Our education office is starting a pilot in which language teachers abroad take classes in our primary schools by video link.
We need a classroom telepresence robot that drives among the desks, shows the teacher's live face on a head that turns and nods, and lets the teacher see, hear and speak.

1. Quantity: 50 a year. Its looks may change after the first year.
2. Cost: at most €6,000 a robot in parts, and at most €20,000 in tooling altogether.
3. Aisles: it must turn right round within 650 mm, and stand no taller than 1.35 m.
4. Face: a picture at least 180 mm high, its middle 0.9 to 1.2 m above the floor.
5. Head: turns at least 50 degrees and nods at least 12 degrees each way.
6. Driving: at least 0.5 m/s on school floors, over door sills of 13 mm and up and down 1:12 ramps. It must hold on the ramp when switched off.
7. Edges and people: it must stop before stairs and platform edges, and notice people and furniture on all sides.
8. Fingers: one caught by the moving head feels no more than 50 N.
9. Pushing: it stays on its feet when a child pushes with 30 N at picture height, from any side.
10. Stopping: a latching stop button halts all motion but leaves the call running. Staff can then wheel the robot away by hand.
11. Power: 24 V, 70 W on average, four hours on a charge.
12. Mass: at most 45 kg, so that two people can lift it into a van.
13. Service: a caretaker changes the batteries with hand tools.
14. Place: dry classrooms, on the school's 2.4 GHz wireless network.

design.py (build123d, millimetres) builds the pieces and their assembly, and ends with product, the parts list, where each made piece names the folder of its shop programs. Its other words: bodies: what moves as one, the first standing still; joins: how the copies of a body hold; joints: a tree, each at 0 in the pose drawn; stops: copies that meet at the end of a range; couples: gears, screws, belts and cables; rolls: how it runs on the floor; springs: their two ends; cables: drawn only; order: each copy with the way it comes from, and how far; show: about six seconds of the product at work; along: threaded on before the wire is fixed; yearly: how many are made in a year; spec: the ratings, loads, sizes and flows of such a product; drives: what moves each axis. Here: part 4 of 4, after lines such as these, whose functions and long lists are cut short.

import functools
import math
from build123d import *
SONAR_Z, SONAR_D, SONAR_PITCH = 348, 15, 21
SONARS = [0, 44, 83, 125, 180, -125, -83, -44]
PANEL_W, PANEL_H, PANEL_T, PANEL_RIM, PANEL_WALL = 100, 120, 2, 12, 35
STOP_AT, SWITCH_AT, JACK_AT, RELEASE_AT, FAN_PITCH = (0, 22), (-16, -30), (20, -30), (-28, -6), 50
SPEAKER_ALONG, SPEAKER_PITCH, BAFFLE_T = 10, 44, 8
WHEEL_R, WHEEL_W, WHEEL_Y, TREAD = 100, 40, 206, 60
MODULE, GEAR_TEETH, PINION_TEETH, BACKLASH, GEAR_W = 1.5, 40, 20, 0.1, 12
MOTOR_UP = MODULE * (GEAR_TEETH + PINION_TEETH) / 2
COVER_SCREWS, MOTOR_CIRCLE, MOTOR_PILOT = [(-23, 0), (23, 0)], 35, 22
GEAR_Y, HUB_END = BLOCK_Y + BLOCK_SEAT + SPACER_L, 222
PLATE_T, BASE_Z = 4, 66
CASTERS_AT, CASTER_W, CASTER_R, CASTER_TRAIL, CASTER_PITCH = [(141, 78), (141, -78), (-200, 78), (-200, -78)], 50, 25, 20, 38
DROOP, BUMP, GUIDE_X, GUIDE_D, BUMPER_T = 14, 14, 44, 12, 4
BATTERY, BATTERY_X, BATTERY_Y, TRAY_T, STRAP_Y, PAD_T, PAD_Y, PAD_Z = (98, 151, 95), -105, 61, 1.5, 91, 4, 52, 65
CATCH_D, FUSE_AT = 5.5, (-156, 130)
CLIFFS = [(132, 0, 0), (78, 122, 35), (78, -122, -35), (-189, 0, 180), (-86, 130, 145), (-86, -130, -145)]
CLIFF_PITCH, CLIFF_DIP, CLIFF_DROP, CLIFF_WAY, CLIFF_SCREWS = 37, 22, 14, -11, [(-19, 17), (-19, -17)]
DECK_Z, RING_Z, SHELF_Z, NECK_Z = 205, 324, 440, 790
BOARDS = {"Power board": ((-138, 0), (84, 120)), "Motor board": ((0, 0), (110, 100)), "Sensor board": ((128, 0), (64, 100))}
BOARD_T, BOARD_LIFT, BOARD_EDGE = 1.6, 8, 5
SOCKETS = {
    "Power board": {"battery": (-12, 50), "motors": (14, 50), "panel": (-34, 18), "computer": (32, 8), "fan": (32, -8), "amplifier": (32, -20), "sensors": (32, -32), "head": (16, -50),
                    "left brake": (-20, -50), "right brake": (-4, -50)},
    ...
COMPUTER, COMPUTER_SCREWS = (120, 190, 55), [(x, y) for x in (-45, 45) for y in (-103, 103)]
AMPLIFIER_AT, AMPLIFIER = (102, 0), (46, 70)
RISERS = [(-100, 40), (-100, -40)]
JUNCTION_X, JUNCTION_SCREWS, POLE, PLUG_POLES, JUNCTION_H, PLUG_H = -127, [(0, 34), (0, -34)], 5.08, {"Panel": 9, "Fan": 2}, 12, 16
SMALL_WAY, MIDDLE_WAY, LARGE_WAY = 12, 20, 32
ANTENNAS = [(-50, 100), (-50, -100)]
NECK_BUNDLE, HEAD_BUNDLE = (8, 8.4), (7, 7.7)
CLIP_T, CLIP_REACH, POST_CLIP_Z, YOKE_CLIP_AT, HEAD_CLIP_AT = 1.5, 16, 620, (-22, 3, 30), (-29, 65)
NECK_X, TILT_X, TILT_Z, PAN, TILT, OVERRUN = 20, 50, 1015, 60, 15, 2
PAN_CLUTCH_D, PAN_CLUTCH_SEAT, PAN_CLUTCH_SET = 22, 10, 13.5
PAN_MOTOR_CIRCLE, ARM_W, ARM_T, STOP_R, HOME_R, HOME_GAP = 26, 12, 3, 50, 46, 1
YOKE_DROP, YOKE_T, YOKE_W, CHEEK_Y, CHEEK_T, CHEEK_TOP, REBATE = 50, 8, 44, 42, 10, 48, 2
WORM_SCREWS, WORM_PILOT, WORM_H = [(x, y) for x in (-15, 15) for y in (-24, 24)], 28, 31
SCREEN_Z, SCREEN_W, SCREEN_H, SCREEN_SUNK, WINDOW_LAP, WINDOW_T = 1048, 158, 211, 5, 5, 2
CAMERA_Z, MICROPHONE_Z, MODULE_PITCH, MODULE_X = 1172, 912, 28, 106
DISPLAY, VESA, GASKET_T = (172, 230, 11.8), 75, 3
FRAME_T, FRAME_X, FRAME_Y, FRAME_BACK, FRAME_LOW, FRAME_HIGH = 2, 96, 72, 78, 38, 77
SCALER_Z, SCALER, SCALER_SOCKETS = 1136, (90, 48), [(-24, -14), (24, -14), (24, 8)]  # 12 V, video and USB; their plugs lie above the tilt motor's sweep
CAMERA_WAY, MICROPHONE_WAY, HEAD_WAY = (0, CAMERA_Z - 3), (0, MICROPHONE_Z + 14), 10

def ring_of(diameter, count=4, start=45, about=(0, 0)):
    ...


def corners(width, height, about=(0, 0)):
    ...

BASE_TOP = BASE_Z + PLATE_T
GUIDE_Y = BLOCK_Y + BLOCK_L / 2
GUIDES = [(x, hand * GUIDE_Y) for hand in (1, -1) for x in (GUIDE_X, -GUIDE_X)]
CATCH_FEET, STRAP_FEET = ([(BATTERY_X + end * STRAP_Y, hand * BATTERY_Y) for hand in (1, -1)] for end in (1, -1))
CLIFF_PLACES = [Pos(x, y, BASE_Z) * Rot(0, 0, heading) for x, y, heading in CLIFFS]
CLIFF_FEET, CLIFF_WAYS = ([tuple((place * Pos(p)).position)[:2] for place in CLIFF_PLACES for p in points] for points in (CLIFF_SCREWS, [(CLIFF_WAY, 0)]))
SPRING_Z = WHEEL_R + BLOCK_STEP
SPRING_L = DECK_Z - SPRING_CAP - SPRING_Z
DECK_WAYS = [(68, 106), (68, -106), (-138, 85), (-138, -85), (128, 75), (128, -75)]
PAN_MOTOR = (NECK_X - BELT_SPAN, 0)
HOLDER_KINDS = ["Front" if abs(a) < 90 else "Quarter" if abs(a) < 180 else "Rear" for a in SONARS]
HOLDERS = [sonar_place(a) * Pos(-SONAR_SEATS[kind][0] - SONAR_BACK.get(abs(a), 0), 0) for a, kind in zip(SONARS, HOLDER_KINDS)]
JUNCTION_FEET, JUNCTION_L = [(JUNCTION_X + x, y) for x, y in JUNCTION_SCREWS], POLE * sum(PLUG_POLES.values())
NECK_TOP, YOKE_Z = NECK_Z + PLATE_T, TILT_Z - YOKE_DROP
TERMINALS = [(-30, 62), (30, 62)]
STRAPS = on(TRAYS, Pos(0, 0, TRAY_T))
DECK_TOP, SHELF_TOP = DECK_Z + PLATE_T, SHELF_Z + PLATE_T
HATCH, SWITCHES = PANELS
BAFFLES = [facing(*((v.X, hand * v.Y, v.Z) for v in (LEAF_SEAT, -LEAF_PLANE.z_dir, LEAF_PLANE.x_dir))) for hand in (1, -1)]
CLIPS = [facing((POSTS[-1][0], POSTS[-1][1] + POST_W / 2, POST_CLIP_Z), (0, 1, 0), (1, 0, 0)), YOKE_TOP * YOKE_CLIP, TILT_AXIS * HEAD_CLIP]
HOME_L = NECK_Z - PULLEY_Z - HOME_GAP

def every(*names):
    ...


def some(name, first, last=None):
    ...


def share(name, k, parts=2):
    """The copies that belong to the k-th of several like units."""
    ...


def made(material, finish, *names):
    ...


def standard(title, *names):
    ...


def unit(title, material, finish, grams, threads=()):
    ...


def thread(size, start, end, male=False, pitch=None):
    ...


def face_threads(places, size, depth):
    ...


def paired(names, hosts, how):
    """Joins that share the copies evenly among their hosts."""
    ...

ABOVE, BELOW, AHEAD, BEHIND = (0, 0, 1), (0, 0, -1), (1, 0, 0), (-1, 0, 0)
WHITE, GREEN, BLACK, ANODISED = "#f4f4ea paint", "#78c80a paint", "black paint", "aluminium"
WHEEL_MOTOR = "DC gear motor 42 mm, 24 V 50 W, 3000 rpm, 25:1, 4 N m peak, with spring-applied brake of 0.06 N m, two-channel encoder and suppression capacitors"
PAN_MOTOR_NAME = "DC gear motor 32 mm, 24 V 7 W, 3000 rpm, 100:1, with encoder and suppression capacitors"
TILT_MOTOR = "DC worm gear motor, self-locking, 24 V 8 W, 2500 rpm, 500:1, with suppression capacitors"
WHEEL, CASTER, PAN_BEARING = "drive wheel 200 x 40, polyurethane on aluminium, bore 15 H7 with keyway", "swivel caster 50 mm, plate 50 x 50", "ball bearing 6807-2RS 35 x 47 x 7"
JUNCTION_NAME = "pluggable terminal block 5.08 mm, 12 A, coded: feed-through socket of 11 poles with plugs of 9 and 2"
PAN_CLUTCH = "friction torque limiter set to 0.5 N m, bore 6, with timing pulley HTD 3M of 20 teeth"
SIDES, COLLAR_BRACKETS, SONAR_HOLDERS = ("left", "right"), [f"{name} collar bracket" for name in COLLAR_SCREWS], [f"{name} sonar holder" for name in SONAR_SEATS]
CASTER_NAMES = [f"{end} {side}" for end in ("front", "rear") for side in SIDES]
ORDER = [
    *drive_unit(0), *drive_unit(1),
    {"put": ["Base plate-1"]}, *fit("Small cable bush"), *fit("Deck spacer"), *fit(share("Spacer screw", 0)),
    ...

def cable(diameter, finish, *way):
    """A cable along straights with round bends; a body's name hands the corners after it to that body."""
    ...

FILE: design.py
def socket(board, name, high, shift=0):
    """The last two corners of a cable that comes down from a height into a socket."""
    (x, y), (i, j) = BOARDS[f"{board} board"][0], SOCKETS[f"{board} board"][name]
    return [(x + i + shift, y + j, z) for z in (high, DECK_TOP + BOARD_LIFT + BOARD_T)]


def riser(k, lane, *heights):
    """Corners of a cable in one of seven lanes of the left (0) or right (1) riser."""
    return [(*(ring_of(20, 6, 0, RISERS[k]) + [RISERS[k]])[lane], z) for z in heights]


def leaving(place, *points):
    return [tuple((place * Pos(*p)).position) for p in points]


def port(k, reach):
    return [(2 - COMPUTER[0] / 2 - out, 18 * k - 45, SHELF_TOP + 22) for out in (0, reach)]


# The neck's cables: diameter, and the angle at which each lies in the bundle on post and yoke, and in the bundle in the head
LANES = {"12 V": (3, 224, 205), "video": (4, 65, 90), "USB": (3.5, 303, 301), "tilt motor": (3, 156), "tilt encoder": (2, 0)}


def clipped(k, name, *heights):
    """Corners of a cable in its lane of the clip on the post (0), on the yoke (1) or in the head (2), at heights from the clip."""
    (bore, bundle), angle = (NECK_BUNDLE, HEAD_BUNDLE)[k // 2], LANES[name][1 + k // 2]
    x, y, z = leaving(CLIPS[k], (-CLIP_REACH, 0, bore / 2 + CLIP_T))[0]
    return [(*ring_of(bundle - LANES[name][0], 1, angle, (x, y))[0], z + high) for high in heights]


def up_neck(name, rise):
    """From the clip on the post up the pan spindle, whose bore passes a moulded HDMI plug, and through the clip on the yoke; the cables twist between the two."""
    low, high = clipped(1, name, -15, rise)
    return [*clipped(0, name, -25, 50 - rise), (*low[:2], 735 - rise), "pan", low, high]


def into_head(k, name, rise):
    """Up the neck, in a slack loop to the clip on the frame, and on to a socket of the display controller."""
    across, up = SCALER_SOCKETS[k]
    return [*up_neck(name, rise), "tilt", *clipped(2, name, rise - 66, 24 + 4 * k), (35, -across, SCALER_Z + up), (SCALER_BACK - 7, -across, SCALER_Z + up)]


def drive_leads(k):
    """A wheel motor's cable and its brake's lead leave it forward, and flex across the robot before they rise through the deck."""
    (x, y), hand, side, high = DECK_WAYS[k], (1, -1)[k], SIDES[k], WHEEL_R + MOTOR_UP
    return [cable(7, POWER, f"{side} suspension", (19.5, hand * 30, high), (x, hand * 30, high), "frame", (x, y, high), (x, y, 266), *socket("Motor", side, 266)),
            cable(3.5, POWER, f"{side} suspension", (19.5, hand * 47, high), (x - 10, hand * 47, high), "frame", (x - 10, y, high), (x - 10, y, 243), (-90, y, 243),
                  *socket("Power", f"{side} brake", 243))]


def pole(k, *heights):
    """Corners of a lead over or under the junction socket's k-th pole."""
    return [(JUNCTION_X, POLE * (k + 0.5) - JUNCTION_L / 2, SHELF_TOP + z) for z in heights]


def into_plug(k):
    """Down past the fan into a plug."""
    return [(JUNCTION_X + 14, pole(k, 0)[0][1], z) for z in (620, 520)] + pole(k, 50, JUNCTION_H + PLUG_H)


def floor_lead(k):
    """From a floor sensor's back up through base plate and deck to the sensor board; the two front quarters lie right under a way in the deck."""
    (x, y, _), hand, way = CLIFFS[k], (1, 1, -1, -1, 1, -1)[k], CLIFF_WAYS[k]
    rise = (128 + math.copysign(5, x), hand * (70 + 10 * (y == 0)))
    across = [(*way, 256)] if x > 0 and y else [(*way, 196 - 40 * (x > 0)), (*rise, 196 - 6 * (x > 0)), (*rise, 248)]
    return cable(2, SIGNAL, *leaving(CLIFF_PLACES[k], (0, 0, -CLIFF_DROP), (CLIFF_WAY, 0, -CLIFF_DROP)), *across, *socket("Sensor", f"floor {k + 1}", across[-1][2]))


POWER, SIGNAL, RED = "black rubber", "grey rubber", "red rubber"
LINK_FROM, PLUS, MINUS, LINK_TO = (leaving(place, *[(*p, BATTERY[2] + z) for z in (7, 26)]) for place in STRAPS for p in TERMINALS)
FUSE_IN, FUSE_OUT = ((FUSE_AT[0] - along, FUSE_AT[1]) for along in (29, 15))
SCALER_BACK = FRAME_X + FRAME_T - 12 - BOARD_T
AMPLIFIER_TOP = SHELF_TOP + BOARD_LIFT + BOARD_T
SONAR_DROPS = [(105, 0), (108, 55), (15, 52), (-45, 52), (-80, 0), (-45, -52), (15, -52), (108, -55)]
CABLES = [
    cable(3, RED, *LINK_FROM, *LINK_TO[::-1]),
    cable(3, RED, *PLUS, (*FUSE_IN, PLUS[1][2]), (*FUSE_IN, BASE_TOP + 26)),
    cable(3, RED, (*FUSE_OUT, BASE_TOP + 26), (*FUSE_OUT, 172), (-142, 85, 188), (-142, 85, 255), *socket("Power", "battery", 255, 2)),
    cable(3, POWER, *MINUS, (-140, -85, MINUS[1][2]), (-140, -85, 255), *socket("Power", "battery", 255, -2)),
    cable(2, "green rubber", MINUS[0], (STRAP_FEET[1][0], *MINUS[0][1:]), (*STRAP_FEET[1], BASE_TOP + 30), (*STRAP_FEET[1], BASE_TOP + 5)),
    cable(7, POWER, *socket("Power", "motors", 275)[::-1], *socket("Motor", "supply", 275)),
    cable(3, POWER, *socket("Power", "sensors", 252)[::-1], *socket("Sensor", "supply", 252)),
    cable(2, SIGNAL, *socket("Sensor", "halt", 242)[::-1], *socket("Motor", "halt", 242)),
    *drive_leads(0), *drive_leads(1),
    *[floor_lead(k) for k in range(len(CLIFFS))],
    *[cable(2, SIGNAL, *leaving(holder, (-18.6, 0, 4), (-38, 0, 4)), (*drop, SONAR_Z + 4), (*drop, 295), *socket("Sensor", angle, 272))
      for angle, holder, drop in zip(SONARS, HOLDERS, SONAR_DROPS)],
    cable(5, POWER, *port(5, 37), *riser(0, 1, SHELF_TOP + 22, 300)[1:], *socket("Power", "computer", 265)),
    cable(3, SIGNAL, *port(4, 22), *riser(0, 5, SHELF_TOP + 22, 310), *socket("Motor", "link", 280)),
    cable(3, SIGNAL, *port(1, 22), *riser(1, 1, SHELF_TOP + 22, 310), *socket("Sensor", "link", 280)),
    cable(3, SIGNAL, *port(0, 19), (-77, -45, 520), (85, -10, 520), (85, -10, AMPLIFIER_TOP)),
    cable(3, POWER, (85, 10, AMPLIFIER_TOP), (85, 10, 530), *riser(1, 0, 530, 305), *socket("Power", "amplifier", 265)),
    *[cable(1.5, colour, *leaving(baffle, *[(0, hand * apart, BAFFLE_T + z) for z in (23, 41)]), *[(AMPLIFIER_AT[0] + apart, hand * 26, AMPLIFIER_TOP + z) for z in (45, 9)])
      for baffle, hand in zip(BAFFLES, (-1, 1)) for colour, apart in ((RED, 4), (POWER, -4))],
    *[cable(2.5, POWER, (x, math.copysign(COMPUTER[1] / 2, y), SHELF_TOP + 30), (x, 1.15 * y, SHELF_TOP + 30), (x, y, 700), (x, y, NECK_TOP - 10)) for x, y in ANTENNAS],
    cable(2, POWER, *leaving(HATCH, (-29, 12, -15), (-29, 12, -65)), (-81, 22, 500), *pole(9.5, 56, JUNCTION_H + PLUG_H)),
    cable(5, RED, *leaving(SWITCHES, (*SWITCH_AT, PANEL_T - 17), (*SWITCH_AT, -48)), *into_plug(6.5)),
    cable(4, RED, *leaving(SWITCHES, (RELEASE_AT[0], RELEASE_AT[1] - 3, -18), (RELEASE_AT[0], -100, -18)), *into_plug(8)),
    cable(5, POWER, *leaving(SWITCHES, (STOP_AT[0], STOP_AT[1] - 11, -33), (STOP_AT[0], -100, -33)), *into_plug(4)),
    cable(5, POWER, *leaving(SWITCHES, (*JACK_AT, PANEL_T - 13), (*JACK_AT, -48)), *into_plug(1)),
    cable(9, POWER, *pole(4, -PLATE_T - 4, -40), (-108, -14, 365), (-108, -14, 292), *socket("Power", "panel", 276)),
    cable(2, POWER, *pole(9.5, -PLATE_T - 4, -40), (-112, 18, 370), (-112, 18, 295), *socket("Power", "fan", 262)),
    cable(4, POWER, (PAN_MOTOR[0], -13.5, NECK_TOP + 80), (PAN_MOTOR[0], -44, NECK_TOP + 80), *riser(1, 6, NECK_TOP + 80, 300), *socket("Motor", "pan", 265)),
    cable(3, SIGNAL, (NECK_X + HOME_R, 0, NECK_Z + 40 - HOME_L), (NECK_X + HOME_R, 0, NECK_Z + 31), (55, -38, NECK_Z + 31), (RISERS[1][0] + 3, -35, NECK_Z + 31), (RISERS[1][0] + 3, -35, 700),
          *riser(1, 2, 620, 315), *socket("Motor", "home", 285)),
    cable(3, POWER, *socket("Motor", "tilt", 270, 1.5)[::-1], *riser(1, 5, 305, 550), *up_neck("tilt motor", 21),
          (NECK_X - 8, 25, TILT_Z + 35), (NECK_X - 8, 25, TILT_Z + 80), (TILT_X - 15.5, 25, TILT_Z + 80)),
    cable(2, SIGNAL, *socket("Motor", "tilt", 276, -1.5)[::-1], *riser(1, 3, 310, 550), *up_neck("tilt encoder", 18), (TILT_X, -18, TILT_Z), (TILT_X, BOARD_T + 5 - CHEEK_Y, TILT_Z)),
    cable(3, POWER, *socket("Power", "head", 262)[::-1], *riser(1, 4, 300, 550), *into_head(0, "12 V", 27)),
    cable(4, POWER, *port(2, 28), (-86, -9, 500), *into_head(1, "video", 33)),
    cable(3.5, SIGNAL, *port(3, 28), (-86, 9, 510), *into_head(2, "USB", 24)),
    cable(3, SIGNAL, "tilt", (FRAME_X + FRAME_T, 2, SCREEN_Z), (70, 2, SCREEN_Z), (70, 2, SCALER_Z - 18), (SCALER_BACK, 2, SCALER_Z - 18)),
    cable(2, POWER, "tilt", (MODULE_X - 4.6, 0, CAMERA_Z - 2), (72, *CAMERA_WAY), (72, 0, SCALER_Z + 18), (SCALER_BACK, 0, SCALER_Z + 18)),
    cable(2, POWER, "tilt", (MODULE_X - 3, 0, MICROPHONE_Z + 2.5), (MODULE_X - 3, *MICROPHONE_WAY), (90, *MICROPHONE_WAY), (90, -6, 1010), (70, -6, 1070),
          (70, -6, SCALER_Z - 18), (SCALER_BACK, -6, SCALER_Z - 18)),
]


def hinge(name, base, point, axis, **more):
    return {"name": name, "type": "hinge", "on": base, "moves": name, "at": list(point), "axis": list(axis), **more}


product = {
    "name": "Classroom telepresence robot",
    "yearly": 50,
    "pieces": {
        **made("ABS", WHITE, "Front shell", "Rear shell"),
        **made("ABS", GREEN, "Collar"),
        **made("ABS", "white plastic", "Upper front flange", "Lower front flange", "Upper rear flange", "Lower rear flange", "Panel frame"),
        **made("PA12", GREEN, "Neck shield", "Hood", "Wheel arc", "Left strip", "Right strip"),
        **made("PA12", BLACK, "Bezel"),
        **made("PA12", "black plastic", *SONAR_HOLDERS, "Floor sensor holder", "Screw cage", "Speaker baffle"),
        **made("acrylic", "black plastic", "Chest panel"),
        **made("acrylic", "clear", "Screen window"),
        **made("foam", "black foam", "Screen gasket", "Sonar gasket", "Battery pad"),
        **made("acetal (POM)", "white plastic", "Spring guide"),
        **made("acetal (POM)", "black plastic", "Sill skid"),
        **made("rubber EPDM", "black rubber", "Bump buffer"),
        **made("phenolic laminate", "brown plastic", "Clutch lining"),
        **made("mild steel S235", "dark grey paint", "Base plate"),
        **made("mild steel S235", "zinc steel", "Angle bracket", "Clip bracket", "Stop arm", *COLLAR_BRACKETS),
        **made("stainless steel 304", "steel", "Clutch plate", "Thrust washer"),
        **made("galvanised steel DX51D", "zinc steel", "Battery tray", "Battery strap"),
        **made("steel C45", "blackened steel", "Axle", "Wheel gear", "Pinion", "Drive trunnion"),
        **made("free-cutting steel 11SMnPb30", "zinc steel", "Axle spacer"),
        **made("hardened shaft steel", "steel", "Guide post"),
        **made("spring steel", "blackened steel", "Wheel spring"),
        **made("aluminium 5052-H32", ANODISED, "Lower deck", "Sensor ring", "Shelf", "Neck plate", "Bearing cover", "Head frame", "Head bridge"),
        **made("aluminium 5052-H32", WHITE, "Service hatch", "Switch panel"),
        **made("aluminium 6061-T6", ANODISED, "Drive block", "Deck spacer", "Pan housing", "Pan spacer", "Inner pan spacer", "Pan spindle", "Pan pulley", "Yoke base", "Yoke cheek", "Sensor trunnion"),
        **made("aluminium 6063-T6", ANODISED, "Post"),
        **made("FR4", "green plastic", *BOARDS),
        "Wheel motor": unit(WHEEL_MOTOR, "steel", "steel", 730, face_threads(ring_of(MOTOR_CIRCLE), 4, -9)),
        "Wheel motor shaft": unit(WHEEL_MOTOR, "steel", "steel", 17),
        "Pan motor": unit(PAN_MOTOR_NAME, "steel", "steel", 230, face_threads(ring_of(PAN_MOTOR_CIRCLE), 3, -9)),
        "Pan motor shaft": unit(PAN_MOTOR_NAME, "steel", "steel", 9),
        "Tilt motor": unit(TILT_MOTOR, "steel", "zinc steel", 350, face_threads(WORM_SCREWS, 4, -9)),
        "Tilt motor shaft": unit(TILT_MOTOR, "steel", "steel", 13),
        "Tilt encoder": unit("absolute magnetic angle encoder module 5 V, analogue output", "FR4", "green plastic", 4),
        "Disc spring": unit("disc spring DIN 2093 C 31.5: 31.5 x 16.3 x 0.8, 1.85 free", "spring steel", "blackened steel", 3.6),
        "Ball bushing": unit("linear ball bushing LM12LUU 12 x 21 x 57", "steel", "steel", 80),  # drawn without its balls
        "Wheel centre": unit(WHEEL, "aluminium", "aluminium", 540),
        "Tyre": unit(WHEEL, "polyurethane", "dark grey rubber", 350),
        "Caster plate": unit(CASTER, "steel", "zinc steel", 75),
        "Caster fork": unit(CASTER, "steel", "zinc steel", 60),
        "Caster wheel": unit(CASTER, "polyurethane", "dark grey rubber", 45),
        "Motor pulley": unit(PAN_CLUTCH, "aluminium", "aluminium", 6),
        "Pan clutch": unit(PAN_CLUTCH, "steel", "steel", 38, [thread(3, (0, 7.5, PAN_CLUTCH_SET), (0, 3, PAN_CLUTCH_SET))]),
        "Pan belt": unit("timing belt HTD 276-3M-6, 3 mm pitch", "rubber", "black rubber", 4),
        "Pan bearing inner ring": unit(PAN_BEARING, "steel", "steel", 11),
        "Pan bearing outer ring": unit(PAN_BEARING, "steel", "steel", 18),
        "Battery": unit("sealed lead-acid battery 12 V 15 Ah, 151 x 98 x 95", "lead", "black plastic", 4200),
        "Main fuse": unit("blade fuse 10 A in its holder", "PA6", "black plastic", 18),
        "Floor sensor": unit("infrared distance sensor 5 V, 4 to 30 cm", "ABS", "black plastic", 4),
        "Sonar": unit("ultrasonic range sensor 5 V, 40 kHz, with two transducers", "FR4", "black plastic", 9),
        "Home switch": unit("inductive home switch M8, 5 to 30 V", "brass", "nickel", 15, [thread(8, (0, 0, HOME_L - 40), (0, 0, HOME_L), True)]),
        "Computer": unit("fanless box computer 9 to 36 V 25 W with wireless LAN", "aluminium", "dark grey paint", 1450),
        "Antenna": unit("2.4 GHz rod antenna with bulkhead stud", "ABS", "black plastic", 12, [thread(6, (0, 0, 0), (0, 0, -10), True)]),  # M6 stands for 1/4-36
        "Amplifier": unit("class D stereo amplifier module 24 V 2 x 5 W", "FR4", "green plastic", 45),
        **{name: unit(JUNCTION_NAME, "PA6", "green plastic", grams) for name, grams in (("Junction socket", 14), ("Panel plug", 13), ("Fan plug", 3))},
        "Speaker": unit("loudspeaker 50 mm, 8 ohm 5 W, with foam gasket", "steel", "black plastic", 85),
        "Fan": unit("fan 60 x 15, 24 V 1.5 W", "PBT", "black plastic", 42),
        "Display": unit("10.4 inch LCD display 12 V 7 W, VESA 75", "glass", "black plastic", 560, face_threads(corners(VESA, VESA), 4, 8)),
        "Display controller": unit("LCD controller module 12 V 2 W with USB hub", "FR4", "green plastic", 40),
        "Camera": unit("USB camera module 5 V, 110 degrees", "FR4", "black plastic", 5),
        "Microphone": unit("USB microphone module 5 V in a rubber boot", "FR4", "grey plastic", 4),
        "Stop button": unit("emergency stop button 22 mm, latching, two normally closed contacts", "PA6", "red plastic", 45, [thread(22, (0, 0, 0), (0, 0, -14), True, 1.5)]),
        "Stop button nut": unit("ring nut M22 x 1.5", "PA6", "black plastic", 3, [thread(22, (0, 0, 0), (0, 0, 6), pitch=1.5)]),
        "Brake release": unit("push button 12 mm, momentary, one normally open contact 24 V 2 A", "brass", "nickel", 9, [thread(12, (0, 0, 0), (0, 0, -10), True, 0.75)]),
        "Brake release nut": unit("panel nut M12 x 0.75", "brass", "nickel", 1.2, [thread(12, (0, 0, 0), (0, 0, 2.5), pitch=0.75)]),
        "Stop spacer": unit("steel spacer sleeve 6.4 x 12 x 30", "steel", "zinc steel", 19),
        "Stop buffer": unit("rubber hose 15 mm, wall 1.8, cut 14 long", "rubber", "black rubber", 1),
        **{name: unit(f"rubber-lined P-clip DIN 3016, {bore} mm, band 12", "steel", "black rubber", 4) for name, (bore, _) in (("Cable clip", NECK_BUNDLE), ("Head cable clip", HEAD_BUNDLE))},
        "Axle key": unit("parallel key DIN 6885 A 5 x 5 x 40", "steel", "steel", 8),
        "Hub washer": unit("washer ISO 7094 M6, 22 x 2", "steel", "zinc steel", 5),
        "Hub lock washer": unit("wedge lock washer DIN 25201 M6", "steel", "zinc steel", 1),
        **{f"{name} cable bush": unit(f"nylon snap bush for a {way} mm hole", "PA6", "black plastic", grams)
           for name, way, grams in (("Head", HEAD_WAY, 0.2), ("Small", SMALL_WAY, 0.5), ("Neck", MIDDLE_WAY, 0.8), ("Large", LARGE_WAY, 1.4))},
        "Strap catch": unit("slotted shoulder screw DIN 923 M4 x 3", "steel", "zinc steel", 2, [thread(4, (0, 0, 0), (0, 0, -6), True)]),
        "Slot nut": unit("slot nut M5 for slot 6, with spring ball", "steel", "zinc steel", 3, [thread(5, (0, 0, 1), (0, 0, -3.4))]),
        **standard("BEARING 6002", "Axle bearing inner ring", "Axle bearing outer ring"),
        **standard("BEARING 6804", "Tilt bearing inner ring", "Tilt bearing outer ring"),
        **standard("SWITCH rocker", "Power switch"),
        **standard("JACK 5.5x2.1", "Charging socket"),
        **standard("MAGNET 6x3", "Encoder magnet"),  # magnetised across its diameter
        **standard("ISO4035 M16x1", "Clutch nut"),
        **standard("ISO4035 M8x1", "Lock nut"),
        **standard("STANDOFF M3x12", "Board standoff", "Controller standoff"),
        **standard("ISO4032 M6", "Stop nut"),
        **standard("ISO10511 M4", "Fan nut"),
        **standard("CLINCH M3", "Frame nut", "Bridge nut", "Collar nut"),
        **standard("CLINCH M5", "Bracket nut", "Clip nut"),
        **standard("INSERT M3x5", "Seam insert", "Panel insert"),
        **standard("INSERT M5x6", "Hanger insert"),
        # Medium thread lock goes on all set screws, on the clutch nut, and on the screws of motors, casters, guide posts, stops, stop arm, yoke and trunnions
        **standard("ISO4762 M6x40", "Stop screw"),
        **standard("ISO4762 M6x16", "Guide post screw", "Hub screw", "Spacer screw"),
        **standard("ISO7380 M5x16", "Post screw"),
        **standard("ISO7380 M5x12", "Ledge screw"),
        **standard("ISO7380 M5x10", "Bracket foot screw", "Tail screw"),
        **standard("ISO7380 M5x8", "Bracket leg screw", "Clip screw"),
        **standard("ISO7380 M5x6", "Caster screw"),
        **standard("ISO10642 M4x16", "Skid screw"),
        **standard("ISO10642 M4x12", "Wheel motor screw"),
        **standard("ISO4762 M4x16", "Cheek screw", "Yoke screw", "Tilt motor screw"),
        **standard("ISO4762 M4x10", "Housing screw", "Bearing cover screw"),
        **standard("ISO7380 M4x25", "Fan screw"),
        **standard("ISO7380 M4x8", "Fuse holder screw", "Computer screw", "Display screw"),
        **standard("ISO7380 M4x6", "Strap screw"),
        **standard("ISO4762 M3x10", "Seam screw", "Hood screw", "Pan motor screw", "Trunnion screw", "Holder screw", "Stop arm screw"),
        **standard("ISO7380 M3x10", "Shield screw", "Panel screw", "Collar screw"),
        **standard("ISO7380 M3x6", "Floor holder screw", "Junction screw", "Encoder screw", "Board screw", "Controller screw", "Bridge screw", "Collar bracket screw"),
        **standard("ISO4026 M5x8", "Pan set screw"),
        **standard("ISO4026 M4x8", "Trunnion set screw"),
        **standard("ISO4026 M4x6", "Pinion set screw"),
        **standard("ISO4026 M3x5", "Motor pulley set screw"),
        **standard("TAPPING 2.9x9.5", "Bezel screw", "Speaker screw", "Floor sensor screw"),
        **standard("TAPPING 2.2x6.5", "Sonar screw", "Module screw"),
    },
    "bodies": {
        "frame": ["Base plate-1"],
        **{f"{side} wheel": [copy for name in ("Axle", "Axle bearing inner ring", "Axle spacer", "Axle key", "Wheel gear", "Wheel centre", "Tyre", "Hub washer", "Hub lock washer", "Hub screw")
                             for copy in share(name, k)] for k, side in enumerate(SIDES)},
        **{f"{side} motor": [f"{name}-{k + 1}" for name in ("Wheel motor shaft", "Pinion", "Pinion set screw")] for k, side in enumerate(SIDES)},
        **{f"{side} suspension": [copy for name in ("Drive block", "Ball bushing", "Bump buffer", "Wheel motor", "Wheel motor screw", "Axle bearing outer ring", "Bearing cover", "Bearing cover screw")
                                  for copy in share(name, k)] for k, side in enumerate(SIDES)},
        **{f"{name} {body}": [f"Caster {part}-{k + 1}"] for k, name in enumerate(CASTER_NAMES) for body, part in (("swivel", "fork"), ("roller", "wheel"))},
        "pan motor": every("Pan motor shaft", "Pan clutch", "Motor pulley", "Motor pulley set screw"),
        "pan": every("Pan spindle", "Pan bearing inner ring", "Inner pan spacer", "Pan pulley", "Pan set screw", "Stop arm", "Stop arm screw", "Yoke base", "Yoke screw", "Yoke cheek", "Cheek screw",
                     "Neck shield", "Shield screw", "Tilt bearing outer ring", "Tilt motor", "Tilt motor screw", "Tilt encoder", "Encoder screw", "Clip bracket")
        + ["Cable clip-2", "Clip screw-2", "Clip nut-1"] + [copy for part in ("spacer", "buffer", "screw") for copy in some(f"Stop {part}", 3, 4)],
        "tilt": every("Head frame", "Tilt motor shaft", "Tilt bearing inner ring", "Drive trunnion", "Clutch lining", "Clutch plate", "Thrust washer", "Disc spring", "Clutch nut",
                      "Sensor trunnion", "Encoder magnet", "Head cable bush", "Trunnion set screw", "Trunnion screw", "Frame nut", "Head bridge",
                      "Bridge nut", "Bridge screw", "Display", "Display screw", "Display controller", "Controller standoff", "Controller screw", "Bezel", "Bezel screw", "Screen window",
                      "Screen gasket", "Camera", "Microphone", "Module screw", "Hood", "Hood screw", "Head cable clip") + ["Clip screw-3", "Clip nut-2"],
    },

    "joins": [
        *paired(every("Axle bearing inner ring"), every("Axle"), "press"), *paired(every("Ball bushing"), every("Drive block"), "glue"),
        *paired(every("Pan bearing inner ring"), ["Pan spindle-1"], "press"), *paired(every("Tilt bearing outer ring"), every("Yoke cheek"), "press"),
        *paired(every("Panel plug", "Fan plug"), ["Junction socket-1"], "press"),  # the contacts' springs grip the plugs
        *paired(every("Stop buffer"), every("Stop spacer"), "press"),  # the hose is stretched by 5% over its spacer
        *paired(every("Bracket nut"), every("Angle bracket"), "press"), *paired(every("Collar nut"), every(*COLLAR_BRACKETS), "press"),
        *paired(some("Board standoff", 1, 12), ["Lower deck-1"], "press"), *paired(some("Board standoff", 13, 16), ["Shelf-1"], "press"),
        *paired(every("Frame nut", "Controller standoff"), ["Head frame-1"], "press"), *paired(every("Bridge nut"), ["Head bridge-1"], "press"),
        *paired(every("Clip nut"), every("Clip bracket", "Head frame"), "press"),
        *[[copy, f"{'Lower' if k < 2 else 'Upper'} front flange-{k % 2 + 1}", "press"] for name in ("Seam insert", "Hanger insert") for k, copy in enumerate(every(name))],
        *paired(every("Panel insert"), every("Panel frame"), "press"), ["Power switch-1", "Switch panel-1", "snap"],
        *paired(every("Small cable bush"), ["Base plate-1"], "snap"), *paired(every("Neck cable bush"), ["Neck plate-1"], "snap"),
        *paired(every("Head cable bush"), ["Head frame-1"], "snap"), *[[arc, half, "snap"] for arc in every("Wheel arc") for half in every("Front shell", "Rear shell")],
        *paired(some("Large cable bush", 1, 6), ["Lower deck-1"], "snap"), *paired(some("Large cable bush", 7, 8), ["Shelf-1"], "snap"),
        *paired(every("Upper front flange", "Lower front flange", "Speaker baffle", "Chest panel", "Left strip", "Right strip"), ["Front shell-1"], "glue"),
        *paired(every("Upper rear flange", "Lower rear flange", "Panel frame"), ["Rear shell-1"], "glue"),
        *paired(every("Battery pad"), every("Battery strap"), "glue"), ["Screen gasket-1", "Screen window-1", "glue"],
        *[[gasket, f"{kind} sonar holder-{HOLDER_KINDS[:k + 1].count(kind)}", "glue"] for k, (gasket, kind) in enumerate(zip(every("Sonar gasket"), HOLDER_KINDS))],
        *[[cage, f"{'Lower' if k < 2 else 'Upper'} rear flange-{k % 2 + 1}", "glue"] for k, cage in enumerate(every("Screw cage"))], ["Encoder magnet-1", "Sensor trunnion-1", "glue"],
    ],
    "joints": [
        # On a flat floor the drives stand at 0; one droops only where the casters stand higher than its tyre
        *[{"name": f"{side} suspension", "type": "slide", "on": "frame", "moves": f"{side} suspension", "at": [0, hand * GUIDE_Y, WHEEL_R], "axis": [0, 0, 1], "range": [-DROOP, BUMP]}
          for side, hand in zip(SIDES, (1, -1))],
        *[hinge(f"{side} wheel", f"{side} suspension", (0, hand * WHEEL_Y, WHEEL_R), (0, 1, 0)) for side, hand in zip(SIDES, (1, -1))],
        *[hinge(f"{side} motor", f"{side} suspension", (0, hand * GEAR_Y, WHEEL_R + MOTOR_UP), (0, 1, 0)) for side, hand in zip(SIDES, (1, -1))],
        *[joint for name, (x, y) in zip(CASTER_NAMES, CASTERS_AT) for joint in (
            hinge(f"{name} swivel", "frame", (x, y, BASE_Z - 9), ABOVE, holds_by="load"), hinge(f"{name} roller", f"{name} swivel", (x - CASTER_TRAIL, y, CASTER_R), (0, 1, 0)))],
        hinge("pan", "frame", (NECK_X, 0, NECK_TOP), ABOVE, range=[-PAN, PAN]),
        hinge("pan motor", "frame", (*PAN_MOTOR, NECK_TOP), ABOVE),
        # The clutches slip only against a hand, so head and trunnion are one body, and so are the pan motor's shaft and pulley
        hinge("tilt", "pan", (TILT_X, 0, TILT_Z), (0, 1, 0), range=[-TILT, TILT]),
    ],
    "stops": [{"joint": f"{side} suspension", "at": at, "between": pair} for k, side in enumerate(SIDES)
              for at, pair in ((-DROOP, [f"Drive block-{k + 1}", "Base plate-1"]), (BUMP, [share("Bump buffer", k)[0], share("Spring guide", k)[0]]))],
    "springs": [{"copy": f"Wheel spring-{k + 1}", "from": [f"{SIDES[k // 2]} suspension", [*p, SPRING_Z]], "to": ["frame", [*p, SPRING_Z + SPRING_L]]} for k, p in enumerate(GUIDES)],
    "couples": [
        *[{"follows": f"{side} motor", "drive": f"{side} wheel", "ratio": -GEAR_TEETH / PINION_TEETH, "between": [f"Pinion-{k + 1}", f"Wheel gear-{k + 1}"]} for k, side in enumerate(SIDES)],
        {"follows": "pan motor", "drive": "pan", "between": ["Motor pulley-1", "Pan pulley-1"], "belt": "Pan belt-1"},
    ],
    # At the joint: wheels 50:1, pan 300:1 with its belt, tilt 500:1. The wheels' peak is their drivers' current limit, and their speed the motor board's cap of 0.5 m/s; pan and tilt give no more than their clutches pass.
    # Each brake holds its wheel with 3 N m, twice what a 1:12 ramp asks
    "drives": [
        *[{"joint": f"{side} wheel", "by": [f"Wheel motor-{k + 1}", f"Wheel motor shaft-{k + 1}"], "rated": 3, "peak": 8, "speed": 287, "brake": True} for k, side in enumerate(SIDES)],
        {"joint": "pan", "by": ["Pan motor-1", "Pan motor shaft-1"], "rated": 1.5, "peak": 1.5, "speed": 60},
        {"joint": "tilt", "by": ["Tilt motor-1", "Tilt motor shaft-1"], "rated": 2, "peak": 2.2, "speed": 30},
    ],
    "rolls": {"along": [1, 0, 0], "wheels": [["left wheel", "Tyre-1"], ["right wheel", "Tyre-2"], *([f"{name} roller", f"Caster wheel-{k + 1}"] for k, name in enumerate(CASTER_NAMES))]},
    # Rails
    #   Battery, 24 V 10 A: two 12 V batteries in series, through the main fuse to the power board; the charging socket feeds it through a 3 A fuse and a diode;
    #     one lead ties the minus pole to the frame
    #   Logic, 24 V 3 A: from the battery rail through a 4 A fuse, the power switch and transistor Q1, which cuts it off under 21 V and latches until the robot is switched off;
    #     the computer shuts itself down at 22 V. Computer and the boards' converters; amplifier, fan and sensor board behind a 1 A fuse of their own
    #   Motors, 24 V 8 A: from the battery rail through relay K1 and then transistor Q2, which turns on 15 ms after the contact has closed and charges the rail with under 4 A.
    #     The stop button's first contact feeds the coil and its second holds Q2 on; both return through the charging socket's switch. A pressed button or
    #     a charging plug opens both; what the motors generate when the robot is pushed faster than 0.8 m/s then goes through a diode into the batteries
    #   Brakes, 24 V 0.21 A: fed with K1's coil through a 0.5 A resettable fuse, so they close when the robot is stopped, off, flat or charging, and halt it at 1.9 m/s2.
    #     While the brake release is held, it feeds them from the 4 A fuse, and the robot can be pushed
    #   Head, 12 V 1 A: converter on the power board; display controller and display
    #   5 V 0.5 A: one converter each on the motor board and the sensor board; their processors, the encoders and the sensors
    # Drivers and inputs
    #   Wheel motors: motor board U3 and U4, limited to 3.3 A for 8 N m at the wheel and to 0.5 m/s, one six-core cable each with the encoder's two channels;
    #     their brakes: power board, one two-core lead each
    #   Pan and tilt motors: motor board U5 and U6, limited to 0.32 A and 0.34 A; the pan motor has one six-core cable with its encoder, the tilt motor and the tilt encoder
    #     a cable each; the same board reads the stop button, the battery's voltage, and the home switch, which sets the pan's zero anew after its clutch has slipped
    #   Eight sonars and six floor sensors: sensor board, one three-core cable each; its halt lead makes the motor board ramp down at an edge, without the computer
    #   Both boards report to the computer by USB serial cables at 5 V logic; it sends video and USB up the neck to the display controller, which serves camera and microphone
    #   Stop button, brake release, power switch, charging socket and fan: through the junction socket to the power board
    #   Loudspeakers: amplifier, where their leads are plugged in while the rear shell is off; it is fed by the computer's line output; antennas: coaxial leads from the computer
    # Cores in mm2; those in VH plugs are 1.8 to 3 mm over their insulation
    #   Behind the 10 A fuse: battery leads 1.25, motor board's supply 4 x 1. Wheel motors 6 x 0.5, drag-chain grade
    #   Behind the 4 A and 3 A fuses: panel cable 10 x 0.5, computer and power switch 2 x 0.5, charging socket 3 x 0.5, stop button 4 x 0.34, brake release 2 x 0.34
    #   Behind 1 A or less: brakes, amplifier, sensor board and head 2 x 0.25, fan 2 x 0.14
    # A cable of several cores is drawn as one, without its keyed plugs and blade receptacles
    "cables": CABLES,
    "order": ORDER,
    "show": [{"move": {"roll": 400}, "seconds": 1.5}, {"move": {"pan": 40}, "seconds": 0.8}, {"move": {"pan": -40}, "seconds": 1.4}, {"move": {"pan": 0, "tilt": -10}, "seconds": 0.7},
             {"move": {"tilt": 14}, "seconds": 0.8}, {"move": {"tilt": 0, "roll": 0}, "seconds": 1.3}],
    "spec": {"size": [None, None, 1220], "grams": 35000, "volts": 24, "watts": 70, "run_hours": 4},
}
